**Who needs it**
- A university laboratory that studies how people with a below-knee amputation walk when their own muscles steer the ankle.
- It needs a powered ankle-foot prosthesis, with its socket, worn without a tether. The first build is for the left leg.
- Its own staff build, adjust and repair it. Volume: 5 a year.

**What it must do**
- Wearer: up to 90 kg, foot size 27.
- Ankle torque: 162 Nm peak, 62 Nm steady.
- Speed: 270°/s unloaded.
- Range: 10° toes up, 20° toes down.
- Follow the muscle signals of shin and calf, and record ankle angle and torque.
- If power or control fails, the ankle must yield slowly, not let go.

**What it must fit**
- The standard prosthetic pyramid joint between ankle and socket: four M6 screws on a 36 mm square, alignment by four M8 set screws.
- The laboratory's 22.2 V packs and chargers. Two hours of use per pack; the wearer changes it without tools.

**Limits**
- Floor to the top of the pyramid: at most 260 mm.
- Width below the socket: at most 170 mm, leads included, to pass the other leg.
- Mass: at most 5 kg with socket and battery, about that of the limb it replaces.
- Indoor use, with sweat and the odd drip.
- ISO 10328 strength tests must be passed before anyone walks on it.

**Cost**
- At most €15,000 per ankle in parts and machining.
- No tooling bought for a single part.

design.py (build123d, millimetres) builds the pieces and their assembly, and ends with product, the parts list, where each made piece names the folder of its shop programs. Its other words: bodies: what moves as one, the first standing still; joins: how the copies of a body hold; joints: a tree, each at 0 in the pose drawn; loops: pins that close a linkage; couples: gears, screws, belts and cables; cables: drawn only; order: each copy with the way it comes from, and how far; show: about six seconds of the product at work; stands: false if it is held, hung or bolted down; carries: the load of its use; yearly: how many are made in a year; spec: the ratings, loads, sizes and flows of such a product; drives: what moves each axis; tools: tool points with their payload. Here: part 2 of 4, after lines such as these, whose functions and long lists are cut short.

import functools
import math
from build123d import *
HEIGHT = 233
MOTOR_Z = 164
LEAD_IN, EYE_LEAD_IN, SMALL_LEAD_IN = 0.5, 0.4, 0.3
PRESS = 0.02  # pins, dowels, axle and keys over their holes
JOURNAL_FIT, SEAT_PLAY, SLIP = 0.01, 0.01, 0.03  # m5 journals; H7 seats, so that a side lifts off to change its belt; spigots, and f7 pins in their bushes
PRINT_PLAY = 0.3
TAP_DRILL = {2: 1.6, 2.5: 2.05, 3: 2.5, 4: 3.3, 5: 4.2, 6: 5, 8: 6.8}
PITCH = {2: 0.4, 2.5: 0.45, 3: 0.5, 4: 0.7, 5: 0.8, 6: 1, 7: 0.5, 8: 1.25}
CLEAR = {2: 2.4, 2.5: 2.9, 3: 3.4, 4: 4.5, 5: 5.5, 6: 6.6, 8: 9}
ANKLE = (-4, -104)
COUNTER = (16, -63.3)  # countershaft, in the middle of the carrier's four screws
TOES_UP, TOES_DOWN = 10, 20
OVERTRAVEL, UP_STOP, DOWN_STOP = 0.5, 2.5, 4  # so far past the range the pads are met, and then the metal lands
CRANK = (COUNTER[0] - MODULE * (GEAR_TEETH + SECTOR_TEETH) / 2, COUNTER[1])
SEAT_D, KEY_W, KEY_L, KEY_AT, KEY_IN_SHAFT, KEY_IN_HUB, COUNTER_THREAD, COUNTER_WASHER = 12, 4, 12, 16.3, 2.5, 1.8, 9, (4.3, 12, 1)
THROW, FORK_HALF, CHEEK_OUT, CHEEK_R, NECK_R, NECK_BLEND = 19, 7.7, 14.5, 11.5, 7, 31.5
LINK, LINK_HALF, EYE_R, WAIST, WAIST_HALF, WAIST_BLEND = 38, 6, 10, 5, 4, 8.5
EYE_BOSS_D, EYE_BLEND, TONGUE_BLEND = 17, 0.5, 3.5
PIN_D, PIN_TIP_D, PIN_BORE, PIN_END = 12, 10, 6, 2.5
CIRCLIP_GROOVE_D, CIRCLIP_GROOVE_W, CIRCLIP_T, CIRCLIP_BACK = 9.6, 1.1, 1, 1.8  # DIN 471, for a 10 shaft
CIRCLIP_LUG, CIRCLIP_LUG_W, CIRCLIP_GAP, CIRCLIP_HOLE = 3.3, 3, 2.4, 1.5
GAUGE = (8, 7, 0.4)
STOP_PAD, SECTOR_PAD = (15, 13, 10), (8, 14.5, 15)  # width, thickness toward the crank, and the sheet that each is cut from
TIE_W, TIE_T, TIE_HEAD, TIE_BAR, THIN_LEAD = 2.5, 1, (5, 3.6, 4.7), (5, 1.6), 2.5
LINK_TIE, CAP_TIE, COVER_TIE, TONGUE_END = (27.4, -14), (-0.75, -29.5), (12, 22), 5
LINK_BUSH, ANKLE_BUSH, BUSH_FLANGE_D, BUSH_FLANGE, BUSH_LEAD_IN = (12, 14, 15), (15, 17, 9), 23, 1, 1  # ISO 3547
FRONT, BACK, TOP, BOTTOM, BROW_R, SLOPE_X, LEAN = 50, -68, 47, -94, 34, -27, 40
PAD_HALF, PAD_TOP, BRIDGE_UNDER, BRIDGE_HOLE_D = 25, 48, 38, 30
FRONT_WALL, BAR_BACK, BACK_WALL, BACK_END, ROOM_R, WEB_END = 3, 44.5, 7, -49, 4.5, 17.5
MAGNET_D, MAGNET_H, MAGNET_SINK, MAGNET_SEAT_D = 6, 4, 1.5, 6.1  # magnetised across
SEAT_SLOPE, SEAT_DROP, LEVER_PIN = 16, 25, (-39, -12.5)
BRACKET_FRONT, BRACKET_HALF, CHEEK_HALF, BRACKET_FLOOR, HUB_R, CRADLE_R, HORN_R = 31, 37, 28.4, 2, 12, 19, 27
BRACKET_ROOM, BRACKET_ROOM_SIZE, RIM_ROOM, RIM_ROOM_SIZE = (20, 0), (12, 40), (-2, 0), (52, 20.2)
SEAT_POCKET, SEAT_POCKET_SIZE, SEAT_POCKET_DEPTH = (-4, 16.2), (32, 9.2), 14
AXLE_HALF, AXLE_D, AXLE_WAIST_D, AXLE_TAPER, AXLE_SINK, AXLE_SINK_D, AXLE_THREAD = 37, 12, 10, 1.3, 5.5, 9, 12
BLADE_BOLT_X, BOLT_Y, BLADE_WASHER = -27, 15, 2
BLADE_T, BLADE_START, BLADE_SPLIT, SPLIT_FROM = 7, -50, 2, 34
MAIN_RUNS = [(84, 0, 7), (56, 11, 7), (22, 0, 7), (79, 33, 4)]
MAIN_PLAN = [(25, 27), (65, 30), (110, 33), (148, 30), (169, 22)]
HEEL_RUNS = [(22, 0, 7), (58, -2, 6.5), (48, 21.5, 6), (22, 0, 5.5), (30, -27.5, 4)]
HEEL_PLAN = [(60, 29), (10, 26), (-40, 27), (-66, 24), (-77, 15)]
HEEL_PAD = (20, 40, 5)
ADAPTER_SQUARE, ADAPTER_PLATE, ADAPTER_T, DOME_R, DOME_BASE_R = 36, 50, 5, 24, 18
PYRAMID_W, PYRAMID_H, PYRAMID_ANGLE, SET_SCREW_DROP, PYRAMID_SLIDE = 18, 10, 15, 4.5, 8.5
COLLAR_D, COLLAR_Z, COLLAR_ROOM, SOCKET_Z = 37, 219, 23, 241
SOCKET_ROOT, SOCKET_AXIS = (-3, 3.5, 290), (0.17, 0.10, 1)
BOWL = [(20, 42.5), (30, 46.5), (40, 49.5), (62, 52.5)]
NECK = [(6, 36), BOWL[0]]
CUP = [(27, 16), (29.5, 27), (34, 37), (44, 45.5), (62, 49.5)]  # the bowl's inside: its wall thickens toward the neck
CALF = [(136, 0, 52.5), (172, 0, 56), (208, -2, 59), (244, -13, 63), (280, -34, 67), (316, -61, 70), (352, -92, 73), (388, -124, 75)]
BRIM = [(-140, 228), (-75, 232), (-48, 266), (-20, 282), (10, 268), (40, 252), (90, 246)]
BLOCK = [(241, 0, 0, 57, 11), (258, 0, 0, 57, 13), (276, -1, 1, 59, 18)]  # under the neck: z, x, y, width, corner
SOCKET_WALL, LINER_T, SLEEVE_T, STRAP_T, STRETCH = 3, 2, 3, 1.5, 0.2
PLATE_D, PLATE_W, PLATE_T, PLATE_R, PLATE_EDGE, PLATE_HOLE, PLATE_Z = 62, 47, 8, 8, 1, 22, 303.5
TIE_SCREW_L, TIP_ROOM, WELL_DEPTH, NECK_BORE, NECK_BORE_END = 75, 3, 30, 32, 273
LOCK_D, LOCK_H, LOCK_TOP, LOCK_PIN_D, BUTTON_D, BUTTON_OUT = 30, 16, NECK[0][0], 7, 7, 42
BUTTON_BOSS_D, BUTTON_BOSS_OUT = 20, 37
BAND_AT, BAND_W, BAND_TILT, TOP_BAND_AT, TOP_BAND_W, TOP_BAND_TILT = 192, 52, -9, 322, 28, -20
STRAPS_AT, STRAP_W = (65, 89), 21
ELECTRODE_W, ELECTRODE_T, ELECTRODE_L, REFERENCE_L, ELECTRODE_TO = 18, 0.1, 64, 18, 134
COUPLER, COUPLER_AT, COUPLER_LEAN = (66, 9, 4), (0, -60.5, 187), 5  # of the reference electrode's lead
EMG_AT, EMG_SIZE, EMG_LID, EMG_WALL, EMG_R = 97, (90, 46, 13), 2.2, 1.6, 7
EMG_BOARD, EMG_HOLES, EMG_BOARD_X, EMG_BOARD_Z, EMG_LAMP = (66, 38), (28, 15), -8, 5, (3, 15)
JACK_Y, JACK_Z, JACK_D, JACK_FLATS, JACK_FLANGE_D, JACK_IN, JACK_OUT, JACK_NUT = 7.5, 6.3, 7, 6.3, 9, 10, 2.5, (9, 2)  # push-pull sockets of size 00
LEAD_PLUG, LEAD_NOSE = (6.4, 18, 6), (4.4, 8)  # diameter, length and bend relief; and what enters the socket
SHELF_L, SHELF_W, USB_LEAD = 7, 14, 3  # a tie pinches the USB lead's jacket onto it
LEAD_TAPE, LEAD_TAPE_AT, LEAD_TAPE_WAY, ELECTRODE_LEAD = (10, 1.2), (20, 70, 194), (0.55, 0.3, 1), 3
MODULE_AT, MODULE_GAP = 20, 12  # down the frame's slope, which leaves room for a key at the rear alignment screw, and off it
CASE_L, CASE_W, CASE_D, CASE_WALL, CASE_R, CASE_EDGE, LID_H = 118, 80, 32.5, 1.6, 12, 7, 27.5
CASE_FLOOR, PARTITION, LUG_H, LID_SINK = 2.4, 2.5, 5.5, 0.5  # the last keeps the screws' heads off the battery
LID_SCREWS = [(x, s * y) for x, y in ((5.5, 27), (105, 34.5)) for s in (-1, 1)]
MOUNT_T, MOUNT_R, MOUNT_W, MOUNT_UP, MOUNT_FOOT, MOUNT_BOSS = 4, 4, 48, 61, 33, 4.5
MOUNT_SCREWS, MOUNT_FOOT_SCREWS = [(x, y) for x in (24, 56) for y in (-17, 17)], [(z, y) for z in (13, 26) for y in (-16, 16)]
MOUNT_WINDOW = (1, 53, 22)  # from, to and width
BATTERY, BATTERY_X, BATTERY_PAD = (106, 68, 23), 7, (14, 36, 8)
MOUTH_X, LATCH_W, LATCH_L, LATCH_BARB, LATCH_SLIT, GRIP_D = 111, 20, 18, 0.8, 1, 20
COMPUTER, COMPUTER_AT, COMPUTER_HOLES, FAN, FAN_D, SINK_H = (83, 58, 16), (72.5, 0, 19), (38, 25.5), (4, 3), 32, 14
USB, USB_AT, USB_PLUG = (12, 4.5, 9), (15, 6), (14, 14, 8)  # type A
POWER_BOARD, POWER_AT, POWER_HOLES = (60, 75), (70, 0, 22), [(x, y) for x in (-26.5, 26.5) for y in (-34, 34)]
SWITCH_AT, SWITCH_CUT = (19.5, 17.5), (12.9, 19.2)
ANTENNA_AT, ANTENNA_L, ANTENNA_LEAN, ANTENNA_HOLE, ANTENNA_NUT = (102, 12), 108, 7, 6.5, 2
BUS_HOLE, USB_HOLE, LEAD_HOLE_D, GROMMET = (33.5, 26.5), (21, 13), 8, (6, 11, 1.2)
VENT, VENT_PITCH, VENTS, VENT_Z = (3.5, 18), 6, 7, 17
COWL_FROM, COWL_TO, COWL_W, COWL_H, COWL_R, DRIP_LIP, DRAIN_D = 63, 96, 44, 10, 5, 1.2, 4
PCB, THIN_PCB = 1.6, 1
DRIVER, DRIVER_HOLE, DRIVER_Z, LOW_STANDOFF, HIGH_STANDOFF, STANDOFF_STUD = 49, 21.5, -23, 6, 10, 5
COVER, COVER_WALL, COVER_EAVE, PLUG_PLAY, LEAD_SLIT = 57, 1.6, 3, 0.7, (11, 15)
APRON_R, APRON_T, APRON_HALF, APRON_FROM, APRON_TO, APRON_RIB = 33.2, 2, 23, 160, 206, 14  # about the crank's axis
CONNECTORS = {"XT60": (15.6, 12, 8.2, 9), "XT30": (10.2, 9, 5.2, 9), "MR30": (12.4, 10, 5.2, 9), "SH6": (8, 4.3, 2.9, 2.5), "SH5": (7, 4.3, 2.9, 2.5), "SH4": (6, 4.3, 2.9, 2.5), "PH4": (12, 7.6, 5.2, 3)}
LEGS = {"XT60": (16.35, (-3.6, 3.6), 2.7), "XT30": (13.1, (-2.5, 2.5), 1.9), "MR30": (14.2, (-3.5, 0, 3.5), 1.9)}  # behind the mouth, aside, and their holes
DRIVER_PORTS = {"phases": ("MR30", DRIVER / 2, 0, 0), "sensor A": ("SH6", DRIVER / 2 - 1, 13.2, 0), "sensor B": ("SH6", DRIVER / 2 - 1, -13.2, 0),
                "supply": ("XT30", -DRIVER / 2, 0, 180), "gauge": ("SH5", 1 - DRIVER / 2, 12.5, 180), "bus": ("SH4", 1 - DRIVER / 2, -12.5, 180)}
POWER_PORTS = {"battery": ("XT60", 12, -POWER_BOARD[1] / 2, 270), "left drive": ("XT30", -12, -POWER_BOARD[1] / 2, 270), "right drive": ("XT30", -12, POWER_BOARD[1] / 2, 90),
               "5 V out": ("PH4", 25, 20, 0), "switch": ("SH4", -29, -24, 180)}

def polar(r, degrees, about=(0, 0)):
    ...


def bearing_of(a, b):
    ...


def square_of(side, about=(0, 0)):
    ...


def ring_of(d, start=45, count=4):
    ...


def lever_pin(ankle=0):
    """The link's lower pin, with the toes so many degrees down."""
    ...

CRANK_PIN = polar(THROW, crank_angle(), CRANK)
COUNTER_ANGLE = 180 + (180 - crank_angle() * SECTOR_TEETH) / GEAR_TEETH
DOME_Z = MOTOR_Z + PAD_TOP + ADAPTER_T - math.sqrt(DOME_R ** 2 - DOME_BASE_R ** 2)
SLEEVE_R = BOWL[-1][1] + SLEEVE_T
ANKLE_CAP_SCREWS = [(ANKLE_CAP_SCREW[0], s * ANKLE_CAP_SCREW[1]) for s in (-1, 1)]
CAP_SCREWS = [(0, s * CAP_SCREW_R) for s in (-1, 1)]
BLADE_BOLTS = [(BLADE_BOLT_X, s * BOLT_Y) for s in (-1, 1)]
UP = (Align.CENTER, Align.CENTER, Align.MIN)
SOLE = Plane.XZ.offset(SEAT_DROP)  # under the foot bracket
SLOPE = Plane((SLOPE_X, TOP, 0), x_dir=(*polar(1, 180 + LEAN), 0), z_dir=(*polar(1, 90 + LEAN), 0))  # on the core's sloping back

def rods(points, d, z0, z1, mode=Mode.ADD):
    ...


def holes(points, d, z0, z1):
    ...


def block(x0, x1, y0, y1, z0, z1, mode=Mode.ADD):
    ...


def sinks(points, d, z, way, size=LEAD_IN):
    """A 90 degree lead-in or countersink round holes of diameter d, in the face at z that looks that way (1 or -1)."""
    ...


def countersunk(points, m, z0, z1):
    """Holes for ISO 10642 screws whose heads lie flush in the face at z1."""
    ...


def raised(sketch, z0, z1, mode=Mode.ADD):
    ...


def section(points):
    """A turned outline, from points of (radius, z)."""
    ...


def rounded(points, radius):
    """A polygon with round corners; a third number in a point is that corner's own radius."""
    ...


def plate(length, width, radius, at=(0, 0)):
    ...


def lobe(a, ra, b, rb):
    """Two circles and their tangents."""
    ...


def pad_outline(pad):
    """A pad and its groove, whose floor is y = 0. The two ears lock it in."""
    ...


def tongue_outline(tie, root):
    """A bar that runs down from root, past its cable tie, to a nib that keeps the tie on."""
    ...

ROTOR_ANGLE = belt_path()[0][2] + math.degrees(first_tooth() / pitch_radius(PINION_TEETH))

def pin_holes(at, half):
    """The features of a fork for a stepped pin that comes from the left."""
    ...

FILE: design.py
def make_link():
    """Of hardened steel, for each step bends its eyes. The bushes stand proud of the bosses, and keep the steel off the forks' cheeks.
    Its waist carries the strain gauges, and is narrow enough for their wires to pass between the crank's cheeks. Their lead is tied to the tongue."""
    eyes, (x, _) = [(0, 0), (LINK, 0)], LINK_TIE
    with BuildSketch() as waist:
        with Locations(*eyes):
            Circle(EYE_R)
        with Locations((LINK / 2, 0)):
            Rectangle(LINK, WAIST)
        fillet([v for v in waist.vertices() if abs(abs(v.Y) - WAIST / 2) < 0.01], WAIST_BLEND)
    with BuildSketch() as tongue:
        add(tongue_outline(LINK_TIE, 0))
        with Locations(eyes[1]):
            Circle(EYE_R)
        with Locations((LINK * 3 / 4, 0)):
            Rectangle(LINK / 2, WAIST)
        for at, r in (((x, -WAIST / 2, 0), TONGUE_BLEND), ((x + TIE_BAR[1], -WAIST / 2 - 1, 0), 1.6)):
            fillet(tongue.vertices().sort_by_distance(at)[0], r)
    with BuildPart() as link:
        rods(eyes, EYE_BOSS_D, -LINK_HALF, LINK_HALF)
        raised(waist.sketch, -WAIST_HALF, WAIST_HALF)
        fillet([edge for edge in link.edges().filter_by_position(Axis.Z, -WAIST_HALF, WAIST_HALF) if edge.is_closed], EYE_BLEND)
        raised(tongue.sketch, -TIE_BAR[0] / 2, TIE_BAR[0] / 2)
        holes(eyes, LINK_BUSH[1], -LINK_HALF, LINK_HALF)
        for s in (-1, 1):
            sinks(eyes, LINK_BUSH[1], s * LINK_HALF, s, EYE_LEAD_IN)
    return link.part


def pin_outline(half):
    """From its tip to its head. Tip and head are pressed into the cheeks, the middle runs in the bush, and its shoulder stops on the right cheek."""
    tip, middle, head = (PIN_TIP_D + PRESS) / 2, (PIN_D - SLIP) / 2, (PIN_D + PRESS) / 2
    return [(tip - LEAD_IN, half + PIN_END), (tip, half + PIN_END - LEAD_IN), (tip, FORK_HALF), (middle - SMALL_LEAD_IN, FORK_HALF), (middle, FORK_HALF - SMALL_LEAD_IN), (middle, -FORK_HALF),
            (head, -FORK_HALF - LEAD_IN), (head, LEAD_IN - half), (head - LEAD_IN, -half)]


def stepped_pin(half):
    """The features of a pin for a fork of this half width."""
    revolve(section([(PIN_BORE / 2, half + PIN_END), *pin_outline(half), (PIN_BORE / 2, -half)]), Axis.Z)
    revolve(section([(CIRCLIP_GROOVE_D / 2, half), (PIN_D, half), (PIN_D, half + CIRCLIP_GROOVE_W), (CIRCLIP_GROOVE_D / 2, half + CIRCLIP_GROOVE_W)]), Axis.Z, mode=Mode.SUBTRACT)


def make_crank_pin():
    with BuildPart() as pin:
        stepped_pin(CHEEK_OUT)
    return pin.part


def make_lever_pin():
    with BuildPart() as pin:
        stepped_pin(CHEEK_HALF)
    return pin.part


def axle_outline():
    """One half of the ankle's axle, from the middle outward: the waist that clears the sector, the seat in the bracket, and the journal."""
    waist, seat, journal = AXLE_WAIST_D / 2, (AXLE_D + PRESS) / 2, (ANKLE_BUSH[0] - SLIP) / 2
    return [(waist - SMALL_LEAD_IN, 0), (waist, SMALL_LEAD_IN), (waist, FORK_HALF), (seat, FORK_HALF + AXLE_TAPER), (seat, CHEEK_HALF), (journal - SMALL_LEAD_IN, CHEEK_HALF), (journal, CHEEK_HALF + SMALL_LEAD_IN),
            (journal, AXLE_HALF - LEAD_IN), (journal - LEAD_IN, AXLE_HALF)]


def make_right_axle():
    """The halves go in through the bushes, and one screw draws them together."""
    with BuildPart() as axle:
        revolve(section([(CLEAR[5] / 2, 0), *axle_outline(), (CLEAR[5] / 2, AXLE_HALF)]), Axis.Z)
        holes([(0, 0)], AXLE_SINK_D, AXLE_HALF - AXLE_SINK, AXLE_HALF)
    return axle.part


def make_left_axle():
    """It is of non-magnetic steel, for the encoder's magnet lies sunk in its end."""
    with BuildPart() as axle:
        revolve(section([(TAP_DRILL[5] / 2, 0), *axle_outline(), (TAP_DRILL[5] / 2, AXLE_HALF)]), Axis.Z)
        holes([(0, 0)], 5, 0, AXLE_THREAD)
        holes([(0, 0)], MAGNET_SEAT_D, AXLE_HALF - MAGNET_H, AXLE_HALF)
    return axle.part


# Foot
def stop_angles():
    """Where the lands stand in the bracket: they meet the lugs' shoulders beyond the range."""
    return SEAT_SLOPE - TOES_UP - UP_STOP, 180 + SEAT_SLOPE + TOES_DOWN + DOWN_STOP


def seat_pockets():
    with BuildSketch() as pockets:
        with Locations(*[(SEAT_POCKET[0], s * SEAT_POCKET[1]) for s in (-1, 1)]):
            RectangleRounded(*SEAT_POCKET_SIZE, ROOM_R)
    return pockets.sketch


def make_bracket():
    """Beyond each end of the range two lands of metal meet the frame: they limit the pads' squeeze, and take the overload of a stumble."""
    (px, py), floor, (front_stop, rear_stop) = LEVER_PIN, -SEAT_DROP, stop_angles()
    nose, horn = [(BRACKET_FRONT, floor, 0), (BRACKET_FRONT, -5, 2), (*polar(HORN_R + 0.5, front_stop), 1), (0, 0, 0)], polar(HORN_R + 2.5, rear_stop)
    with BuildSketch() as cheek:
        add(rounded([(px - EYE_R, floor, 0), *nose, (-5, -3, 0), (px - EYE_R, py + EYE_R, EYE_R)], 0))
        Circle(HUB_R)
        fillet([v for v in cheek.vertices() if abs(math.hypot(v.X, v.Y) - HUB_R) < 0.01 and abs(v.Y) > 0.1], 5.2)
    with BuildSketch() as cradle:
        add(rounded([(horn[0], floor, 0), *nose, (*horn, 1)], 0))
        Circle(CRADLE_R, mode=Mode.SUBTRACT)
    with BuildPart() as bracket:
        raised(cheek.sketch, -CHEEK_HALF, CHEEK_HALF)
        for s in (-1, 1):
            raised(cradle.sketch, s * CHEEK_HALF, s * BRACKET_HALF)
            sinks([(0, 0)], AXLE_D, s * CHEEK_HALF, s, SMALL_LEAD_IN)
        with BuildSketch(Plane.XZ.offset(SEAT_DROP - BRACKET_FLOOR)):  # the fork for link and sector
            with Locations((px + 20, 0)):
                Rectangle(80, 2 * FORK_HALF)
            with Locations(BRACKET_ROOM):
                RectangleRounded(*BRACKET_ROOM_SIZE, 5.5)
            with Locations(RIM_ROOM):
                RectangleRounded(*RIM_ROOM_SIZE, 5.5)
        extrude(amount=-SEAT_DROP - HUB_R, mode=Mode.SUBTRACT)
        extrude(SOLE * seat_pockets(), amount=-SEAT_POCKET_DEPTH, mode=Mode.SUBTRACT)
        holes([(0, 0)], AXLE_D, -CHEEK_HALF, CHEEK_HALF)
        pin_holes(LEVER_PIN, CHEEK_HALF)
        with Locations(SOLE):
            holes(BLADE_BOLTS, 8, 0, -SEAT_DROP)
    return bracket.part


def make_stop_pad():
    """Polyurethane of 95 Shore A: the pair takes the rotors' 3.6 J at full speed before the lands meet."""
    with BuildPart() as pad:
        raised(pad_outline(STOP_PAD), 0, STOP_PAD[2])
    return pad.part


def make_sector_pad():
    """Polyurethane of 95 Shore A: toes up, the pair stops the rotors from full speed before the lands meet."""
    with BuildPart() as pad:
        raised(pad_outline(SECTOR_PAD), 0, SECTOR_PAD[2])
    return pad.part


def make_heel_pad():
    with BuildPart() as pad:
        raised(plate(*HEEL_PAD[:2], 3), 0, HEEL_PAD[2])
    return pad.part


def trace(start, heading, runs):
    """A blade's upper face: the point, heading and thickness at the start, and at the middle and the end of each run."""
    nodes = [(start, heading, BLADE_T)]
    for length, turn, thickness in runs:
        at, heading, before = nodes[-1]
        for t in (0.5, 1):
            chord = length * t * (math.sin(math.radians(turn * t / 2)) / math.radians(turn * t / 2) if turn else 1)
            nodes.append((polar(chord, heading + turn * t / 2, at), heading + turn * t, before + (thickness - before) * t))
    return nodes


MAIN_NODES = trace(polar(SEAT_DROP, -90 - SEAT_SLOPE, polar(BLADE_START, -SEAT_SLOPE, (ANKLE[0], MOTOR_Z + ANKLE[1]))), -SEAT_SLOPE, MAIN_RUNS)
HEEL_NODES = trace(polar(BLADE_T, MAIN_NODES[6][1] - 90, MAIN_NODES[6][0]), MAIN_NODES[6][1] + 180, HEEL_RUNS)


def on_blade(node, y=0):
    (x, z), heading, _ = node
    along = polar(1, heading if math.cos(math.radians(heading)) > 0 else heading + 180)
    return Plane((x, y, z), x_dir=(along[0], 0, along[1]), z_dir=(-along[1], 0, along[0]))


def blade(nodes, runs, plan, way):
    """The features of a blade that runs that way in x: its side profile, trimmed to its plan."""
    upper, lower = [p for p, _, _ in nodes], [polar(t, heading - way * 90, p) for p, heading, t in nodes]
    with BuildSketch(Plane.XZ) as profile:
        with BuildLine():
            for side in (upper, lower):
                for k, (_, turn, _) in enumerate(runs):
                    ThreePointArc(*side[2 * k:2 * k + 3]) if turn else Line(side[2 * k], side[2 * k + 2])
            Line(upper[0], lower[0])
            Line(upper[-1], lower[-1])
        make_face()
    with BuildSketch() as outline:
        with BuildLine():
            root, tip = upper[0][0] - way * 5, upper[-1][0]
            for s in (-1, 1):
                Polyline((root, 0), (root, s * plan[0][1]), (plan[0][0], s * plan[0][1]))
                Spline(*[(x, s * y) for x, y in plan], (tip, 0), tangents=[(way, 0), (0, -s)])
        make_face()
    extrude(profile.sketch, amount=40, both=True)
    raised(outline.sketch, -5, 60, Mode.INTERSECT)


def make_main_blade():
    with BuildPart() as main:
        blade(MAIN_NODES, MAIN_RUNS, MAIN_PLAN, 1)
        block(SPLIT_FROM, 200, -BLADE_SPLIT / 2, BLADE_SPLIT / 2, 0, 60, Mode.SUBTRACT)
        with Locations(on_blade(MAIN_NODES[0])):
            holes([(BLADE_BOLT_X - BLADE_START, s * BOLT_Y) for s in (-1, 1)], CLEAR[8], 1, -BLADE_T - 1)
        with Locations(on_blade(MAIN_NODES[5])):
            holes([(0, s * BOLT_Y) for s in (-1, 1)], CLEAR[8], 1, -BLADE_T - 1)
    return main.part


def make_heel_blade():
    with BuildPart() as heel:
        blade(HEEL_NODES, HEEL_RUNS, HEEL_PLAN, -1)
        with Locations(on_blade(HEEL_NODES[1])):
            holes([(0, s * BOLT_Y) for s in (-1, 1)], 8, 1, -BLADE_T - 1)  # bonded-in nuts
    return heel.part


# Pyramid joint and socket, drawn at their own height
def set_screw_planes():
    """At each set screw's tip, looking out along it."""
    r = PYRAMID_W / 2 - SET_SCREW_DROP * math.tan(math.radians(PYRAMID_ANGLE))
    out, drop = polar(1, -PYRAMID_ANGLE)
    return [Plane((*polar(r, a), HEIGHT - SET_SCREW_DROP), x_dir=(*polar(1, a + 90), 0), z_dir=(*polar(out, a), drop)) for a in (0, 90, 180, 270)]


def make_pyramid():
    foot = MOTOR_Z + PAD_TOP
    with BuildPart() as pyramid:
        with Locations((0, 0, DOME_Z)):
            Sphere(DOME_R)
        split(bisect_by=Plane.XY.offset(foot + ADAPTER_T))
        raised(plate(ADAPTER_PLATE + 1, ADAPTER_PLATE + 1, 7), foot, foot + ADAPTER_T)
        with BuildSketch(Plane.XY.offset(HEIGHT)):
            Rectangle(PYRAMID_W, PYRAMID_W)
        with BuildSketch(Plane.XY.offset(HEIGHT - PYRAMID_H)):
            Rectangle(*[PYRAMID_W - 2 * PYRAMID_H * math.tan(math.radians(PYRAMID_ANGLE))] * 2)
        loft()
        countersunk(square_of(ADAPTER_SQUARE), 6, foot, foot + ADAPTER_T)
        revolve(section([(0, foot), (18, foot), (13, foot + 5), (0, foot + 8)]), Axis.Z, mode=Mode.SUBTRACT)
    return pyramid.part


def make_receiver():
    with BuildPart() as receiver:
        rods([(0, 0)], COLLAR_D, COLLAR_Z, SOCKET_Z - ADAPTER_T)
        chamfer(receiver.edges().group_by(Axis.Z)[0], 1)
        raised(plate(ADAPTER_PLATE + 1, ADAPTER_PLATE + 1, 7), SOCKET_Z - ADAPTER_T, SOCKET_Z)
        with Locations((0, 0, DOME_Z)):
            Sphere(DOME_R, mode=Mode.SUBTRACT)
        raised(plate(COLLAR_ROOM, COLLAR_ROOM, 4), COLLAR_Z, SOCKET_Z, Mode.SUBTRACT)
        with Locations(*set_screw_planes()):
            holes([(0, 0)], 8, 0, 14)
        countersunk(square_of(ADAPTER_SQUARE), 6, SOCKET_Z, SOCKET_Z - ADAPTER_T)
    return receiver.part


def plate_outline(grow=0):
    with BuildSketch() as outline:
        Circle(PLATE_D / 2 + grow)
        Rectangle(2 * PLATE_D, PLATE_W + 2 * grow, mode=Mode.INTERSECT)
        fillet([v for v in outline.vertices() if abs(v.Y) > 1], PLATE_R + grow)
    return outline.sketch


def make_socket_plate():
    """Four long screws draw it down on its seat, and so clamp the socket's whole neck to the receiver at about 5 MPa.
    Nothing stops them short: they are set to 3 N m, and taken up again at each fitting"""
    with BuildPart() as socket_plate:
        raised(plate_outline(), 0, PLATE_T)
        chamfer(socket_plate.edges().group_by(Axis.Z)[0], PLATE_EDGE)
        holes([(0, 0)], PLATE_HOLE, 0, PLATE_T)
        holes(square_of(ADAPTER_SQUARE), 6, 0, PLATE_T)
    return socket_plate.part


LIMB = Plane(SOCKET_ROOT, x_dir=(1, 0, -SOCKET_AXIS[0]), z_dir=SOCKET_AXIS)  # the socket's own axis leans forward and outward
COUPLER_SEAT = Plane(COUPLER_AT, x_dir=(0, 0, 1), z_dir=(0, -1, 0)).location * Rot(0, -COUPLER_LEAN, 0)


@functools.cache
def limb(grow, bowl=()):
    """The socket's form about its own axis, from the bowl's rim up, grown by so much; and under it a bowl with these rows."""
    rim, (knee, _, r) = BOWL[-1][0], CALF[0]
    with BuildPart() as form:
        for z, x, radius in CALF:
            with BuildSketch(Plane.XY.offset(z)):
                with Locations((x, 0)):
                    Circle(radius + grow)
        loft()
        rods([(0, 0)], 2 * (r + grow), rim, knee)
        if bowl:
            with BuildSketch(Plane.XZ):
                with BuildLine():
                    (floor, foot), (second, wider) = bowl[:2]
                    wall = Spline(*[(radius, z) for z, radius in bowl], tangents=[(wider - foot, second - floor), (0, 1)])
                    Polyline(wall @ 1, (0, rim), (0, floor), wall @ 0)
                make_face()
            revolve(axis=Axis.Z)
    return form.part


def cavity(inset=0, lift=0):
    """The room in the socket, less a layer of this thickness, which is lift thick on the floor."""
    floor, rim = CUP[0][0], CUP[-1][0]
    return limb(-SOCKET_WALL - inset, tuple((z + lift * (rim - z) / (rim - floor), r - inset) for z, r in CUP))


def slanted(at, tilt):
    return Plane((0, 0, at), x_dir=(math.cos(math.radians(tilt)), 0, -math.sin(math.radians(tilt))), z_dir=(math.sin(math.radians(tilt)), 0, math.cos(math.radians(tilt))))


def make_socket():
    with BuildPart() as shell:
        add(limb(0, tuple(BOWL)))
        with BuildSketch(Plane.XZ):
            with BuildLine():
                brim = Spline(*BRIM)
                Polyline(brim @ 1, (BRIM[-1][0], 400), (-220, 400), (-220, BRIM[0][1]), brim @ 0)
            make_face()
        extrude(amount=100, both=True, mode=Mode.SUBTRACT)
    with BuildPart() as well:  # the plate drops into it from above
        raised(plate_outline(PRINT_PLAY), PLATE_Z, PLATE_Z + WELL_DEPTH)
        fillet(well.edges().group_by(Axis.Z)[0], PLATE_EDGE + PRINT_PLAY)
    with BuildPart() as socket:
        for z, x, y, width, corner in BLOCK:
            with BuildSketch(Plane.XY.offset(z)):
                add(plate(width, width, corner, (x, y)))
        for z, r in NECK:
            with BuildSketch(LIMB.offset(z)):
                Circle(r)
        loft()
        add(LIMB * shell.part)
        with Locations(LIMB.location * Plane.XZ.location * Pos(0, LOCK_TOP - LOCK_H / 2, LOCK_D / 2)):
            Cone(BUTTON_BOSS_D / 2 + 3, BUTTON_BOSS_D / 2 - 3, BUTTON_BOSS_OUT - LOCK_D / 2, align=UP)
        add(LIMB * cavity(), mode=Mode.SUBTRACT)
        with Locations(LIMB):
            holes([(0, 0)], LOCK_D + 0.4, LOCK_TOP - LOCK_H, CUP[0][0])
            holes([(0, 0)], LOCK_PIN_D + 3, -25, 0)
            with Locations(Plane.XZ):
                holes([(0, LOCK_TOP - LOCK_H / 2)], BUTTON_D + 1, 0, BUTTON_OUT)
        add(well.part, mode=Mode.SUBTRACT)
        holes([(0, 0)], NECK_BORE, SOCKET_Z, NECK_BORE_END)
        holes(square_of(ADAPTER_SQUARE), CLEAR[6], SOCKET_Z, PLATE_Z)
    return socket.part


def make_socket_floor():
    """It fills the well over the plate, leads the liner's pin to the lock, and leaves room for the tips of the receiver's screws"""
    with BuildPart() as floor:
        raised(plate_outline(), PLATE_Z + PLATE_T, PLATE_Z + WELL_DEPTH)
        add(LIMB * cavity(), mode=Mode.SUBTRACT)
        holes(square_of(ADAPTER_SQUARE), CLEAR[6], PLATE_Z + PLATE_T, PLATE_Z + PLATE_T + TIP_ROOM)
        with Locations(LIMB):
            holes([(0, 0)], LOCK_PIN_D + 3, 0, CUP[0][0])
    return floor.part


def make_liner():
    with BuildPart() as liner:
        add(cavity(0.1, 0.1))
        add(cavity(0.1 + LINER_T, 4), mode=Mode.SUBTRACT)
        split(bisect_by=slanted(TOP_BAND_AT, TOP_BAND_TILT), keep=Keep.BOTTOM)
        rods([(0, 0)], LOCK_PIN_D, -22, CUP[0][0] + 1)
    return liner.part


def make_lock():
    with BuildPart() as lock:
        rods([(0, 0)], LOCK_D, LOCK_TOP - LOCK_H, LOCK_TOP)
        holes([(0, 0)], LOCK_PIN_D, LOCK_TOP - LOCK_H, LOCK_TOP)
        with Locations(Plane.XZ):
            holes([(0, LOCK_TOP - LOCK_H / 2)], 4, 7, LOCK_D)
    return lock.part


def make_lock_button():
    with BuildPart() as button:
        revolve(section([(0, 9), (2, 9), (2, LOCK_D / 2 + 0.5), (BUTTON_D / 2, LOCK_D / 2 + 0.5), (BUTTON_D / 2, BUTTON_OUT - 1), (BUTTON_D / 2 - 1, BUTTON_OUT), (0, BUTTON_OUT)]), Axis.Z)
    return button.part


def wrap(inner, outer, low, high, *humps):
    """The features of a layer round the limb, between two planes."""
    add([limb(outer), *humps])
    add(limb(inner), mode=Mode.SUBTRACT)
    if low:
        split(bisect_by=low)
    split(bisect_by=high, keep=Keep.BOTTOM)


def make_sleeve():
    with BuildPart() as sleeve:
        wrap(-STRETCH, SLEEVE_T, None, slanted(TOP_BAND_AT + TOP_BAND_W / 2 + 10, TOP_BAND_TILT))
    return sleeve.part


def make_calf_band():
    """It holds the reference lead's coupler to the sleeve."""
    length, width, height = COUPLER
    with BuildPart() as hump:
        extrude(Plane.YZ * rounded([(-2.5 * width, -height), (2.5 * width, -height), (width / 2, height + 1, 5), (-width / 2, height + 1, 5)], 0), amount=length / 2, both=True)
    with BuildPart() as band:
        wrap(SLEEVE_T - STRETCH, SLEEVE_T + 1, slanted(BAND_AT - BAND_W / 2, BAND_TILT), slanted(BAND_AT + BAND_W / 2, BAND_TILT), COUPLER_SEAT * hump.part)
        with Locations(COUPLER_SEAT):
            Box(length, width, 2 * height, mode=Mode.SUBTRACT)
    return band.part


def make_knee_band():
    with BuildPart() as band:
        wrap(SLEEVE_T - STRETCH, SLEEVE_T + 1, slanted(TOP_BAND_AT - TOP_BAND_W / 2, TOP_BAND_TILT), slanted(TOP_BAND_AT + TOP_BAND_W / 2, TOP_BAND_TILT))
    return band.part


def make_strap():
    """Round the sleeve and over the signal unit."""
    top, corner = SLEEVE_R + EMG_SIZE[2], EMG_SIZE[1] / 2 - 2
    with BuildPart() as strap:
        for grow, mode in ((STRAP_T, Mode.ADD), (-STRETCH, Mode.SUBTRACT)):
            for s in (-1, 1):
                raised(lobe((0, 0), SLEEVE_R + grow, (s * corner, top - 2), 2 + grow), 0, STRAP_W, mode)
            block(-corner, corner, 0, top + grow, 0, STRAP_W, mode)
    return strap.part


def make_electrode(length):
    r, low = CUP[-1][1] - 0.1 - LINER_T, ELECTRODE_TO - length
    with BuildPart() as strip:
        revolve(Rot(0, 0, -math.degrees(ELECTRODE_W / r) / 2) * section([(r - ELECTRODE_T, low), (r, low), (r, ELECTRODE_TO), (r - ELECTRODE_T, ELECTRODE_TO)]), Axis.Z, math.degrees(ELECTRODE_W / r))
    return strip.part


# Muscle-signal unit: x along the limb, z away from it
EMG_BOARD_SCREWS = [(i * EMG_HOLES[0], j * EMG_HOLES[1]) for i in (-1, 1) for j in (-1, 1)]
EMG_SCREWS = [(EMG_BOARD_X + x, y) for x, y in EMG_BOARD_SCREWS]
JACK_WALLS = [Plane((EMG_SIZE[0] / 2, s * JACK_Y, JACK_Z), x_dir=(0, 1, 0), z_dir=(1, 0, 0)) for s in (1, -1)]
SHELF = (-(EMG_SIZE[0] + SHELF_L) / 2, 0, EMG_BOARD_Z + PCB + (CONNECTORS["SH4"][2] - THIN_LEAD) / 2)


def jack_section(play=0):
    with BuildSketch() as barrel:
        Circle((JACK_D + play) / 2)
        Rectangle(2 * JACK_D, JACK_FLATS + play, mode=Mode.INTERSECT)
    return barrel.sketch


def make_emg_case():
    """The electrodes' leads latch into two sockets in its upper end, and the USB lead is tied to a shelf at the lower one: nothing pulls on the board's plugs."""
    (length, width, height), (tie, _, shelf) = EMG_SIZE, SHELF
    rim, end, tunnel = height - EMG_LID, -length / 2, SHELF_W / 2 - EMG_WALL
    with BuildPart() as case:
        raised(plate(length, width, EMG_R), 0, rim)
        raised(plate(length - 2 * EMG_WALL, width - 2 * EMG_WALL, EMG_R - EMG_WALL), EMG_WALL, rim, Mode.SUBTRACT)
        rods(EMG_SCREWS, 6, EMG_WALL, EMG_BOARD_Z)
        holes(EMG_SCREWS, 3, 0.9, EMG_BOARD_Z)
        for wall in JACK_WALLS:
            extrude(wall * jack_section(PRINT_PLAY), amount=-EMG_WALL, mode=Mode.SUBTRACT)
        block(end, end + EMG_WALL, -USB_LEAD / 2 - PRINT_PLAY, USB_LEAD / 2 + PRINT_PLAY, shelf - PRINT_PLAY, rim, Mode.SUBTRACT)
        block(end - SHELF_L, end, -SHELF_W / 2, SHELF_W / 2, 0, shelf)
        block(end - SHELF_L, end, -tunnel, tunnel, 0, shelf - TIE_BAR[1], Mode.SUBTRACT)
        with Locations((tie, 0, shelf)):
            with GridLocations(0, TIE_BAR[0] + 1.5, 1, 2):
                Box(TIE_W + 0.7, 1.5, 2 * TIE_BAR[1], mode=Mode.SUBTRACT)
    return case.part


def make_lead_socket():
    """It comes from inside; the wall's outer face is z = 0."""
    with BuildPart() as socket:
        rods([(0, 0)], JACK_D - 1, -EMG_WALL - JACK_IN, -EMG_WALL)
        rods([(0, 0)], JACK_FLANGE_D, -EMG_WALL - 1.5, -EMG_WALL)
        raised(jack_section(), -EMG_WALL, JACK_OUT)
        holes([(0, 0)], LEAD_NOSE[0], JACK_OUT - LEAD_NOSE[1], JACK_OUT)
    return socket.part


def make_lead_nut():
    with BuildPart() as nut:
        with BuildSketch():
            RegularPolygon(JACK_NUT[0] / 2, 6, major_radius=False)
        extrude(amount=JACK_NUT[1])
        holes([(0, 0)], JACK_D, 0, JACK_NUT[1])
    return nut.part


def make_lead_plug():
    """Its collet grips the lead; its latches let go when the sleeve is pulled"""
    (d, length, relief), (nose_d, nose) = LEAD_PLUG, LEAD_NOSE
    with BuildPart() as plug:
        rods([(0, 0)], nose_d + 2 * PRESS, 0.2 - nose, 0)
        chamfer(plug.edges().group_by(Axis.Z)[0], SMALL_LEAD_IN)
        revolve(section([(0, 0), (d / 2, 0), (d / 2, length), (ELECTRODE_LEAD / 2 + 0.4, length + relief), (0, length + relief)]), Axis.Z)
    return plug.part


def make_lead_tape():
    width, thickness = LEAD_TAPE
    with BuildPart() as tape:
        with BuildSketch():
            SlotCenterToCenter(ELECTRODE_LEAD, ELECTRODE_LEAD + 2 * thickness)
            SlotCenterToCenter(ELECTRODE_LEAD, ELECTRODE_LEAD, mode=Mode.SUBTRACT)
        extrude(amount=width / 2, both=True)
    return tape.part


def make_coupler():
    with BuildPart() as coupler:
        raised(plate(*COUPLER[:2], 3), 0, COUPLER[2])
        fillet(coupler.edges().group_by(Axis.Z)[-1], 1.5)
    return coupler.part

def make_emg_lid():
    length, width, height = EMG_SIZE
    rim = height - EMG_LID
    with BuildPart() as lid:
        raised(plate(length, width, EMG_R), rim, height)
        fillet(lid.edges().group_by(Axis.Z)[-1], 2)
        raised(plate(length - 2 * EMG_WALL, width - 2 * EMG_WALL, EMG_R - EMG_WALL), rim, height - 1.4, Mode.SUBTRACT)
        rods(EMG_SCREWS, 6.4, EMG_BOARD_Z + PCB, height - 1)
        holes(EMG_SCREWS, CLEAR[2], EMG_BOARD_Z, height)
        holes(EMG_SCREWS, 4.4, height - 3.4, height)
        holes([(EMG_BOARD_X + EMG_LAMP[0], EMG_LAMP[1])], 2.5, rim, height)  # over the blue lamp
    return lid.part


# Rear module
ON_SLOPE = SLOPE.from_local_coords((MODULE_AT, 0, MODULE_GAP))
MODULE_FACE = Plane((ON_SLOPE.X, 0, MOTOR_Z + ON_SLOPE.Y), x_dir=(SLOPE.z_dir.X, 0, SLOPE.z_dir.Y), z_dir=(SLOPE.x_dir.X, 0, SLOPE.x_dir.Y))
COMPUTER_SCREWS = [(COMPUTER_AT[0] + i * COMPUTER_HOLES[0], COMPUTER_AT[1] + j * COMPUTER_HOLES[1]) for i in (-1, 1) for j in (-1, 1)]
POWER_SCREWS = [(POWER_AT[0] + x, POWER_AT[1] + y) for x, y in POWER_HOLES]
LEAD_HOLES = [(-1, BUS_HOLE), (1, BUS_HOLE), (1, USB_HOLE)]
BATTERY_Z, BATTERY_END = CASE_D + PARTITION, BATTERY_X + BATTERY[0]


def case_side(s, at):
    """On the outer face of the case's right or left wall."""
    return Plane((at[0], s * CASE_W / 2, at[1]), x_dir=(1, 0, 0), z_dir=(0, s, 0))


def mount_window():
    start, end, width = MOUNT_WINDOW
    return plate(end - start, width, 4, ((start + end) / 2, 0))


def make_mount():
    """A bent bracket: its foot lies on the frame's slope, its upright carries the module."""
    foot = -MODULE_GAP
    with BuildPart() as mount:
        profile = rounded([(foot, MOUNT_FOOT), (foot, -MOUNT_T, MOUNT_R + MOUNT_T), (MOUNT_UP, -MOUNT_T), (MOUNT_UP, 0), (foot + MOUNT_T, 0, MOUNT_R), (foot + MOUNT_T, MOUNT_FOOT)], 0)
        extrude(Plane.XZ * profile, amount=MOUNT_W / 2, both=True)
        holes(MOUNT_SCREWS, CLEAR[3], -MOUNT_T, 0)
        raised(mount_window(), -MOUNT_T, 0, Mode.SUBTRACT)
        with Locations(Plane.YZ.offset(foot)):
            holes([(y, z) for z, y in MOUNT_FOOT_SCREWS], CLEAR[4], 0, MOUNT_T)
    return mount.part


@functools.cache
def module_form(inset):
    with BuildPart() as form:
        raised(plate(CASE_L - 2 * inset, CASE_W - 2 * inset, CASE_R - inset, (CASE_L / 2, 0)), inset, CASE_D + LID_H - inset)
        fillet(form.edges().group_by(Axis.Z)[0] + form.edges().group_by(Axis.Z)[-1], CASE_EDGE - inset)
    return form.part


def make_module_case():
    """The computer lies face down on a grille, and the lid's floor keeps it from the battery. The face that looks up is closed against drips:
    the fan draws its air from below, under a cowl, and blows it out at the lower end."""
    half, fan, board = CASE_W / 2, [(COMPUTER_AT[0] + FAN[0], COMPUTER_AT[1] + FAN[1])], COMPUTER_AT[2] - PCB
    with BuildPart() as inside:
        block(0, CASE_L, -half, half, 1, CASE_FLOOR)
        rods(MOUNT_SCREWS, 8, 1, MOUNT_BOSS)
        rods(COMPUTER_SCREWS, 6.8, 1, board)
        rods(fan, FAN_D + 2 * CASE_WALL, 1, COMPUTER_AT[2] - SINK_H - PRINT_PLAY)
        rods(LID_SCREWS, 8, CASE_D - LUG_H - 2, CASE_D)
        for x, y in POWER_SCREWS:
            raised(plate(7, 12, 3.4, (x, y + math.copysign(2.5, y))), POWER_AT[2] - LUG_H, POWER_AT[2])
        add(module_form(CASE_WALL / 2), mode=Mode.INTERSECT)
    with BuildSketch() as grille:
        with Locations(*fan):
            with GridLocations(VENT_PITCH, 0, 5, 1):
                Rectangle(VENT_PITCH - CASE_WALL, FAN_D)
            Circle(FAN_D / 2 - 0.5, mode=Mode.INTERSECT)
    with BuildPart() as cowl:
        block(COWL_FROM, COWL_TO, FAN[1] - COWL_W / 2, FAN[1] + COWL_W / 2, -COWL_H, 0)
        fillet([edge for edge in cowl.edges() if edge.center().X > COWL_FROM + 1 and edge.center().Z < -1], COWL_R)
        offset(amount=-CASE_WALL, openings=[cowl.faces().sort_by(Axis.X)[0], cowl.faces().sort_by(Axis.Z)[-1]])
    with BuildPart() as lip:  # laps over the seam at the upper end
        for grow, start, mode in ((PRINT_PLAY + DRIP_LIP, CASE_D - CASE_WALL, Mode.ADD), (PRINT_PLAY, CASE_D, Mode.SUBTRACT), (-CASE_WALL, 0, Mode.SUBTRACT)):
            raised(plate(CASE_L + 2 * grow, CASE_W + 2 * grow, CASE_R + grow, (CASE_L / 2, 0)), start, BATTERY_Z - PRINT_PLAY, mode)
        split(bisect_by=Plane.YZ.offset(CASE_L - CASE_R - 2))
    with BuildPart() as case:
        add(module_form(0))
        add(module_form(CASE_WALL), mode=Mode.SUBTRACT)
        split(bisect_by=Plane.XY.offset(CASE_D), keep=Keep.BOTTOM)
        add([inside.part, cowl.part, lip.part])
        holes(fan, FAN_D, CASE_FLOOR, board)
        raised(grille.sketch, 0, CASE_FLOOR, Mode.SUBTRACT)
        holes(LID_SCREWS, 4, CASE_D - LUG_H - 1, CASE_D)
        holes(MOUNT_SCREWS, 4, 0, MOUNT_BOSS)
        holes(COMPUTER_SCREWS, 3.5, board - 4.5, board)
        holes(POWER_SCREWS, 3.5, POWER_AT[2] - 4.5, POWER_AT[2])
        for kind, x, y, _ in POWER_PORTS.values():
            if kind in LEGS:  # the power plugs go in from outside
                width, _, height, _ = CONNECTORS[kind]
                block(POWER_AT[0] + x - width / 2 - PLUG_PLAY, POWER_AT[0] + x + width / 2 + PLUG_PLAY, y, 2 * y, POWER_AT[2] + PCB - PLUG_PLAY, POWER_AT[2] + PCB + height + 1, Mode.SUBTRACT)
        for s, at, d in [(1, ANTENNA_AT, ANTENNA_HOLE), *[(s, at, LEAD_HOLE_D) for s, at in LEAD_HOLES]]:
            with Locations(case_side(s, at)):
                holes([(0, 0)], d, -CASE_WALL, 0)
        extrude(case_side(-1, SWITCH_AT) * plate(*SWITCH_CUT, 0.1), amount=-CASE_WALL, mode=Mode.SUBTRACT)
        with BuildSketch(Plane.YZ):
            with Locations((0, VENT_Z)):
                with GridLocations(VENT_PITCH, 0, VENTS, 1):
                    RectangleRounded(*VENT, 1.5)
        extrude(amount=CASE_WALL, mode=Mode.SUBTRACT)
    return case.part


def make_module_lid():
    """A holster, open at the top: the battery slides in on its floor, between ribs, until the foam presses it back against the latch."""
    top, half, pack = CASE_D + LID_H, CASE_W / 2, BATTERY_Z + BATTERY[2]
    guide, root, ceiling = BATTERY[1] / 2 + PRINT_PLAY, BATTERY_END - LATCH_L, top - CASE_WALL
    with BuildPart() as inside:
        block(0, CASE_L, -half, half, CASE_D, BATTERY_Z)
        for s in (-1, 1):
            for z in (BATTERY_Z + 5, pack - 7):
                raised(rounded([(CASE_R, s * half), (CASE_R, s * guide), (root - 5, s * guide), (root + 5, s * half)], 0), z, z + CASE_WALL)
        add(module_form(CASE_WALL / 2), mode=Mode.INTERSECT)
    with BuildPart() as lid:
        add(module_form(0))
        add(module_form(CASE_WALL), mode=Mode.SUBTRACT)
        split(bisect_by=Plane.XY.offset(CASE_D))
        add(inside.part)
        block(MOUTH_X, CASE_L, -half, half, BATTERY_Z, top, Mode.SUBTRACT)
        with Locations(Plane.XZ):  # for finger and thumb
            holes([(MOUTH_X + 3, BATTERY_Z + GRIP_D / 2 + 0.5)], GRIP_D, -half, half)
        latch = rounded([(root, ceiling), (BATTERY_END, ceiling), (BATTERY_END, pack - LATCH_BARB), (BATTERY_END + 1, pack - LATCH_BARB), (CASE_L - 1, ceiling + 0.3), (CASE_L - 1, top), (root, top)], 0)
        extrude(Plane.XZ * latch, amount=LATCH_W / 2, both=True)
        for s in (-1, 1):
            block(root, CASE_L, s * LATCH_W / 2, s * (LATCH_W / 2 + LATCH_SLIT), pack, top, Mode.SUBTRACT)
        countersunk(LID_SCREWS, 3, CASE_D, BATTERY_Z - LID_SINK)
        holes(LID_SCREWS, 7.2, BATTERY_Z - LID_SINK, top)
        holes([(CASE_EDGE, 0)], DRAIN_D, pack, top)  # at the holster's lowest place
    return lid.part


def make_battery():
    with BuildPart() as battery:
        Box(*BATTERY, align=UP)
        fillet(battery.edges().filter_by(Axis.X), 3)
    return battery.part


def make_battery_pad():
    with BuildPart() as pad:
        raised(plate(*BATTERY_PAD[:2], 3), 0, BATTERY_PAD[2])
    return pad.part


def make_computer():
    """Its cooler and its large sockets hang under it; z = 0 is its back."""
    (length, width, height), (usb_y, usb_z) = COMPUTER, USB_AT
    with BuildPart() as computer:
        raised(plate(length, width, 3), -PCB, 0)
        block(FAN[0] - 20, FAN[0] + 20, FAN[1] - 19, FAN[1] + 19, -SINK_H, -PCB)  # heat sink with its fan
        holes([FAN], FAN_D, -SINK_H, -9)
        rods([FAN], 14, 1 - SINK_H, -PCB)
        block(-length / 2, -22, -19, -3, 1 - height, -PCB)  # network
        block(-length / 2, -24, usb_y - 6.7, usb_y + 6.7, -height, -PCB)
        block(-length / 2, USB[2] - length / 2, usb_y - USB[0] / 2, usb_y + USB[0] / 2, -usb_z - USB[1] / 2, USB[1] / 2 - usb_z, Mode.SUBTRACT)
        holes([(i * COMPUTER_HOLES[0], j * COMPUTER_HOLES[1]) for i in (-1, 1) for j in (-1, 1)], CLEAR[2.5], -PCB, 0)
    return computer.part


def make_usb_plug():
    """The socket's mouth is at x = 0; the lead leaves sideways."""
    (width, height, depth), (length, body_w, body_h) = USB, USB_PLUG
    with BuildPart() as plug:
        raised(plate(length, body_w, 2, (-length / 2, 0)), -body_h / 2, body_h / 2)
        block(0, depth - 0.2, -width / 2 - PRESS, width / 2 + PRESS, -height / 2 - PRESS, height / 2 + PRESS)
    return plug.part


def make_switch():
    """Its panel's face is z = 0."""
    with BuildPart() as switch:
        raised(plate(21, 15, 1), 0, 2)
        block(-9.5, 9.5, -6.35, 6.35, -11, 0)
        extrude(Plane.XZ * rounded([(-8, 2), (8, 2), (8, 5), (0, 3), (-8, 3)], 0), amount=5, both=True)
        for s in (-1, 1):
            extrude(Plane.XZ * rounded([(s * 9.5, -CASE_WALL), (s * 10.1, -CASE_WALL), (s * 9.5, -7)], 0), amount=3, both=True)  # barbs
            block(s * 3.1, s * 3.9, -2.4, 2.4, -17, -11)
    return switch.part


def make_antenna_jack():
    """A bulkhead socket; the wall's outer face is z = 0."""
    with BuildPart() as jack:
        with BuildSketch(Plane.XY.offset(-CASE_WALL)):
            RegularPolygon(4, 6, major_radius=False)
        extrude(amount=-2)
        rods([(0, 0)], 6.35, -CASE_WALL, ANTENNA_NUT + 5)
        rods([(0, 0)], 3, -CASE_WALL - 6, -CASE_WALL - 2)
    return jack.part


def make_antenna_nut():
    with BuildPart() as nut:
        with BuildSketch():
            RegularPolygon(4, 6, major_radius=False)
        extrude(amount=ANTENNA_NUT)
        holes([(0, 0)], 6.35, 0, ANTENNA_NUT)
    return nut.part


def make_antenna():
    with BuildPart() as antenna:
        rods([(0, 0)], 10, 0, 15)
        fillet(antenna.edges().group_by(Axis.Z)[-1], 3)
        with Locations(Plane.YZ):
            with Locations((0, 10, 0)):
                Cone(4.2, 2.8, ANTENNA_L, align=UP)
            with Locations((0, 10, ANTENNA_L)):
                Sphere(2.9)
        holes([(0, 0)], 6.35, 0, 5.6)
    return antenna.part


# Drivers and boards
COVER_H = LOW_STANDOFF + 2 * (PCB + HIGH_STANDOFF)


def make_driver_cover():
    """Its apron follows the sweep of the crank, so that no gap opens and closes on a finger behind the heel"""
    (width, _, height, _), axis = CONNECTORS["MR30"], (CRANK[1] - DRIVER_Z, BACK - CRANK[0])
    decks = [LOW_STANDOFF + PCB + k * (HIGH_STANDOFF + PCB) for k in (0, 1)]
    on_apron = lambda angle: polar(APRON_R + APRON_T / 2, angle - 90, axis)
    with BuildSketch() as apron:
        SlotArc(CenterArc(axis, APRON_R + APRON_T / 2, APRON_FROM - 90, APRON_TO - APRON_FROM), APRON_T)
    with BuildSketch() as rib:
        add(rounded([on_apron(APRON_FROM), (COVER_WALL / 2 - COVER / 2, 1), (COVER_WALL / 2 - COVER / 2, APRON_RIB), on_apron(APRON_TO - 10)], 0))
        with Locations(axis):
            Circle(APRON_R + APRON_T / 4, mode=Mode.SUBTRACT)
    with BuildPart() as cover:
        raised(plate(COVER, COVER, 5), 0.3, COVER_H + COVER_WALL)
        fillet(cover.edges().group_by(Axis.Z)[-1], 1.5)
        raised(plate(COVER - 2 * COVER_WALL, COVER - 2 * COVER_WALL, 5 - COVER_WALL), 0, COVER_H, Mode.SUBTRACT)
        block(5 - COVER / 2, COVER / 2 - 5, COVER / 2 - COVER_WALL, COVER / 2, COVER_H, COVER_H + COVER_WALL + COVER_EAVE)  # sheds drips past the vents
        extrude(Plane.YZ * apron.sketch, amount=APRON_HALF, both=True)
        for x in (APRON_T / 2 - APRON_HALF, 0, APRON_HALF - APRON_T / 2):
            extrude(Plane.YZ.offset(x) * rib.sketch, amount=APRON_T / 2, both=True)
        for z in decks:  # the power plugs go in from outside
            block(-COVER, COVER, -width / 2 - PLUG_PLAY, width / 2 + PLUG_PLAY, z - PLUG_PLAY, z + height + PLUG_PLAY, Mode.SUBTRACT)
        for s in (-1, 1):
            block(-COVER, COVER, s * LEAD_SLIT[0], s * LEAD_SLIT[1], 0, decks[-1] + CONNECTORS["SH6"][2] + PLUG_PLAY, Mode.SUBTRACT)
        holes(square_of(2 * DRIVER_HOLE), CLEAR[2.5], COVER_H, COVER_H + COVER_WALL)
        for k in range(-2, 3):
            raised(plate(30, 2.5, 1.2, (0, 6 * k)), COVER_H, COVER_H + COVER_WALL, Mode.SUBTRACT)
        with Locations(Plane.XZ.offset(COVER / 2 - COVER_WALL / 2) * Pos(0, COVER_TIE[1])):  # two pairs of slots for cable ties
            with GridLocations(2 * COVER_TIE[0], TIE_BAR[0] + 1.5, 2, 2):
                Box(TIE_W + 0.7, 1.5, 2 * COVER_WALL, mode=Mode.SUBTRACT)
    return cover.part


def bare_board(outline, thickness, screws, hole, ports=()):
    raised(outline, 0, thickness)
    holes(screws, hole, 0, thickness)
    for kind, x, y, facing in ports:
        if kind in LEGS:
            holes([polar(aside, facing + 90, polar(-LEGS[kind][0], facing, (x, y))) for aside in LEGS[kind][1]], LEGS[kind][2], 0, thickness)


def make_driver_board():
    with BuildPart() as board:
        bare_board(plate(DRIVER, DRIVER, 2), PCB, square_of(2 * DRIVER_HOLE), 2.7, DRIVER_PORTS.values())
    return board.part


def make_power_board():
    with BuildPart() as board:
        bare_board(plate(*POWER_BOARD, 2), PCB, POWER_HOLES, 2.7, POWER_PORTS.values())
    return board.part


def make_emg_board():
    with BuildPart() as board:
        bare_board(plate(*EMG_BOARD, 3), PCB, EMG_BOARD_SCREWS, 2.2)
    return board.part


def make_motor_encoder():
    with BuildPart() as board:
        bare_board(rounded([(-3, -21), (3, -21), (7.5, -13), (7.5, 13), (3, 21), (-3, 21), (-7.5, 13), (-7.5, -13)], 2), THIN_PCB, CAP_SCREWS, 2.2)
    return board.part


def make_ankle_encoder():
    with BuildPart() as board:
        bare_board(rounded([(8.3, -22.2), (8.3, 22.2), (1.6, 22.2), (-9, 12), (-9, -12), (1.6, -22.2)], 2), THIN_PCB, ANKLE_CAP_SCREWS, 2.2)
    return board.part


def make_connector(kind):
    """A board socket on z = 0; its mouth is at x = 0 and looks along +x. The cut corner is its key."""
    width, depth, height, _ = CONNECTORS[kind]
    with BuildPart() as socket:
        block(-depth, 0, -width / 2, width / 2, 0, height)
        extrude(plug_section(kind), amount=1 - depth, dir=(1, 0, 0), mode=Mode.SUBTRACT)
    return socket.part


def plug_section(kind, grip=0):
    width, _, height, _ = CONNECTORS[kind]
    w, key = (width + grip) / 2 - 0.5, height / 4
    return Plane.YZ * rounded([(-w, 0.5), (w, 0.5), (w, height - 0.5 - key), (w - key, height - 0.5), (-w, height - 0.5)], 0)


def make_plug(kind):
    width, depth, height, out = CONNECTORS[kind]
    with BuildPart() as plug:
        extrude(plug_section(kind, 2 * PRESS), amount=1 - depth, dir=(1, 0, 0))
        block(0, out, 0.1 - width / 2, width / 2 - 0.1, 0.2, height - 0.1)
    return plug.part


def make_gauge():
    with BuildPart() as gauge:
        Box(*GAUGE, align=UP)
    return gauge.part


# Standard parts
def hex_socket(across, top, depth):
    raised(rounded(ring_of(across / math.cos(math.radians(30)), 0, 6), 0), top - depth, top, Mode.SUBTRACT)


def shank(m, length, top=0):
    tip = 0.7 * PITCH[m]
    return [(0, -length), (m / 2 - tip, -length), (m / 2, tip - length), (m / 2, top)]


def make_cap_screw(m, length):
    head, key = {2: (3.8, 1.5), 2.5: (4.5, 2), 3: (5.5, 2.5), 4: (7, 3), 5: (8.5, 4)}[m]
    with BuildPart() as screw:
        revolve(section([*shank(m, length), (head / 2, 0), (head / 2, 0.9 * m), (head / 2 - 0.1 * m, m), (0, m)]), Axis.Z)
        hex_socket(key, m, 0.55 * m)
    return screw.part


def make_flat_screw(m, length):
    with BuildPart() as screw:
        revolve(section([*shank(m, length, -0.62 * m), (1.12 * m, 0), (0, 0)]), Axis.Z)
        hex_socket(2 * m / 3, 0, 0.44 * m)
    return screw.part


def make_set_screw():
    with BuildPart() as screw:
        revolve(section([*shank(8, 10), (0, 0)]), Axis.Z)
        hex_socket(4, 0, 3.9)
    return screw.part


def make_bolt(length):
    with BuildPart() as bolt:
        revolve(section([*shank(8, length), (7.5, 0), (7.5, 4.5), (6.5, 5.3), (0, 5.3)]), Axis.Z)
        raised(rounded(ring_of(15, 0, 6), 0), -length, 6, Mode.INTERSECT)
    return bolt.part


def make_tube(bore, outside, z0, z1):
    """Washers, spacers, inserts and the inner rings of bearings."""
    with BuildPart() as tube:
        rods([(0, 0)], outside, z0, z1)
        holes([(0, 0)], bore, z0, z1)
    return tube.part


def race(bearing):
    return bearing[0] + 0.32 * (bearing[1] - bearing[0])


def make_inner_ring(bearing):
    with BuildPart() as ring:
        add(make_tube(bearing[0], race(bearing), 0, bearing[2]))
        chamfer(ring.edges().filter_by(GeomType.CIRCLE).group_by(SortBy.RADIUS)[0], 0.3)
    return ring.part


def make_outer_ring(bearing):
    """With its balls and seals."""
    _, outside, width = bearing
    with BuildPart() as ring:
        rods([(0, 0)], outside, 0, width)
        chamfer(ring.edges().filter_by(GeomType.CIRCLE), 0.3)
        holes([(0, 0)], race(bearing) + 0.06, 0, width)
        for z in (0, width - 0.3):
            holes([(0, 0)], outside - 0.32 * (outside - bearing[0]), z, z + 0.3)
    return ring.part


def make_bush(bush, flange_d=None):
    """As pressed into its H7 bore."""
    bore, outside, length = bush
    with BuildPart() as sleeve:
        add(make_tube(bore, outside + PRESS, 0, length))
        chamfer(sleeve.edges().filter_by(GeomType.CIRCLE).group_by(SortBy.RADIUS)[-1], SMALL_LEAD_IN)
        if flange_d:
            add(make_tube(bore, flange_d, 0, BUSH_FLANGE))
    return sleeve.part


def make_circlip():
    """Its lugs point along -y."""
    inner, across = CIRCLIP_GROOVE_D / 2, (CIRCLIP_GAP + CIRCLIP_LUG_W) / 2
    with BuildPart() as ring:
        with BuildSketch() as flat:
            with Locations((0, 0.2 * CIRCLIP_BACK)):
                Circle(inner + 0.8 * CIRCLIP_BACK)
            with Locations((-across, -0.6 * inner), (across, -0.6 * inner)):
                Rectangle(CIRCLIP_LUG_W, inner + CIRCLIP_LUG, align=(Align.CENTER, Align.MAX))
            Circle(inner + CIRCLIP_LUG, mode=Mode.INTERSECT)
            Circle(inner, mode=Mode.SUBTRACT)
            Rectangle(CIRCLIP_GAP, inner + 2 * CIRCLIP_LUG, align=(Align.CENTER, Align.MAX), mode=Mode.SUBTRACT)
            fillet(flat.vertices(), 0.15 * CIRCLIP_BACK)
            down = math.sqrt((inner + CIRCLIP_LUG - CIRCLIP_HOLE) ** 2 - across ** 2)
            with Locations((-across, -down), (across, -down)):
                Circle(CIRCLIP_HOLE / 2, mode=Mode.SUBTRACT)
        extrude(amount=CIRCLIP_T)
    return ring.part


def make_tie():
    """Round a bar whose face is y = 0, and the lead that lies on it along z."""
    (width, thickness), (head_w, head_h, head_l) = TIE_BAR, TIE_HEAD
    with BuildPart() as tie:
        block(-head_w / 2, head_w / 2, THIN_LEAD + TIE_T / 2, THIN_LEAD + TIE_T / 2 + head_h, -head_l / 2, head_l / 2)
        for grow, mode in ((TIE_T, Mode.ADD), (0, Mode.SUBTRACT)):
            half, low, high = width / 2 + grow, -thickness - grow, THIN_LEAD + grow
            raised(rounded([(-half, low, grow), (half, low, grow), (half, high), (-half, high)], 2 + grow), -TIE_W / 2, TIE_W / 2, mode)
    return tie.part


def make_peg(d, length, edge):
    """Dowels and magnets."""
    with BuildPart() as peg:
        rods([(0, 0)], d, 0, length)
        chamfer(peg.edges().filter_by(GeomType.CIRCLE), edge)
    return peg.part


def make_grommet():
    """The wall's outer face is z = 0."""
    (bore, outside, lip), groove = GROMMET, LEAD_HOLE_D / 2
    with BuildPart() as grommet:
        revolve(section([(bore / 2, lip), (outside / 2, lip), (outside / 2, 0), (groove, 0), (groove, -CASE_WALL), (outside / 2, -CASE_WALL), (outside / 2, -CASE_WALL - lip), (bore / 2, -CASE_WALL - lip)]), Axis.Z)
    return grommet.part


def make_key():
    with BuildPart() as key:
        with BuildSketch():
            SlotOverall(KEY_L, KEY_W)
        extrude(amount=KEY_W)
    return key.part


def make_standoff(length):
    with BuildPart() as standoff:
        raised(rounded(ring_of(5.77, 0, 6), 0), 0, length)
        rods([(0, 0)], 2.5, -STANDOFF_STUD, 0)
        holes([(0, 0)], 2.5, length - STANDOFF_STUD, length)
    return standoff.part


# Places
RIGHT, LEFT = SIDES = (-1, 1)
WEARER = Rot(0, 0, -90)


def side(s, at=(0, 0), out=0, turn=0):
    """On the right or left side, so far out from the middle, with z pointing outward and x turned up from forward."""
    x, z = polar(1, turn)
    return WEARER * Plane((at[0], s * out, MOTOR_Z + at[1]), x_dir=(x, 0, z), z_dir=(0, s, 0)).location


def port(board, where, thickness=PCB):
    _, x, y, facing = where
    return board * Pos(x, y, thickness) * Rot(0, 0, facing)


FLIP = Rot(180, 0, 0)
FOOT = side(RIGHT, ANKLE, 0, -SEAT_SLOPE)
ROD = side(RIGHT, CRANK_PIN, 0, bearing_of(CRANK_PIN, lever_pin()))
SHAFT = {s: side(s, COUNTER, 0, COUNTER_ANGLE) for s in SIDES}
ROTOR = {s: side(s, turn=ROTOR_ANGLE) for s in SIDES}
REAR = WEARER * MODULE_FACE.location
STACK = WEARER * Plane((BACK, 0, MOTOR_Z + DRIVER_Z), x_dir=(0, -1, 0), z_dir=(-1, 0, 0)).location
DRIVERS = {RIGHT: STACK * Pos(0, 0, LOW_STANDOFF), LEFT: STACK * Pos(0, 0, LOW_STANDOFF + PCB + HIGH_STANDOFF) * Rot(0, 0, 180)}
POWER, BRAIN = REAR * Pos(*POWER_AT), REAR * Pos(*COMPUTER_AT)
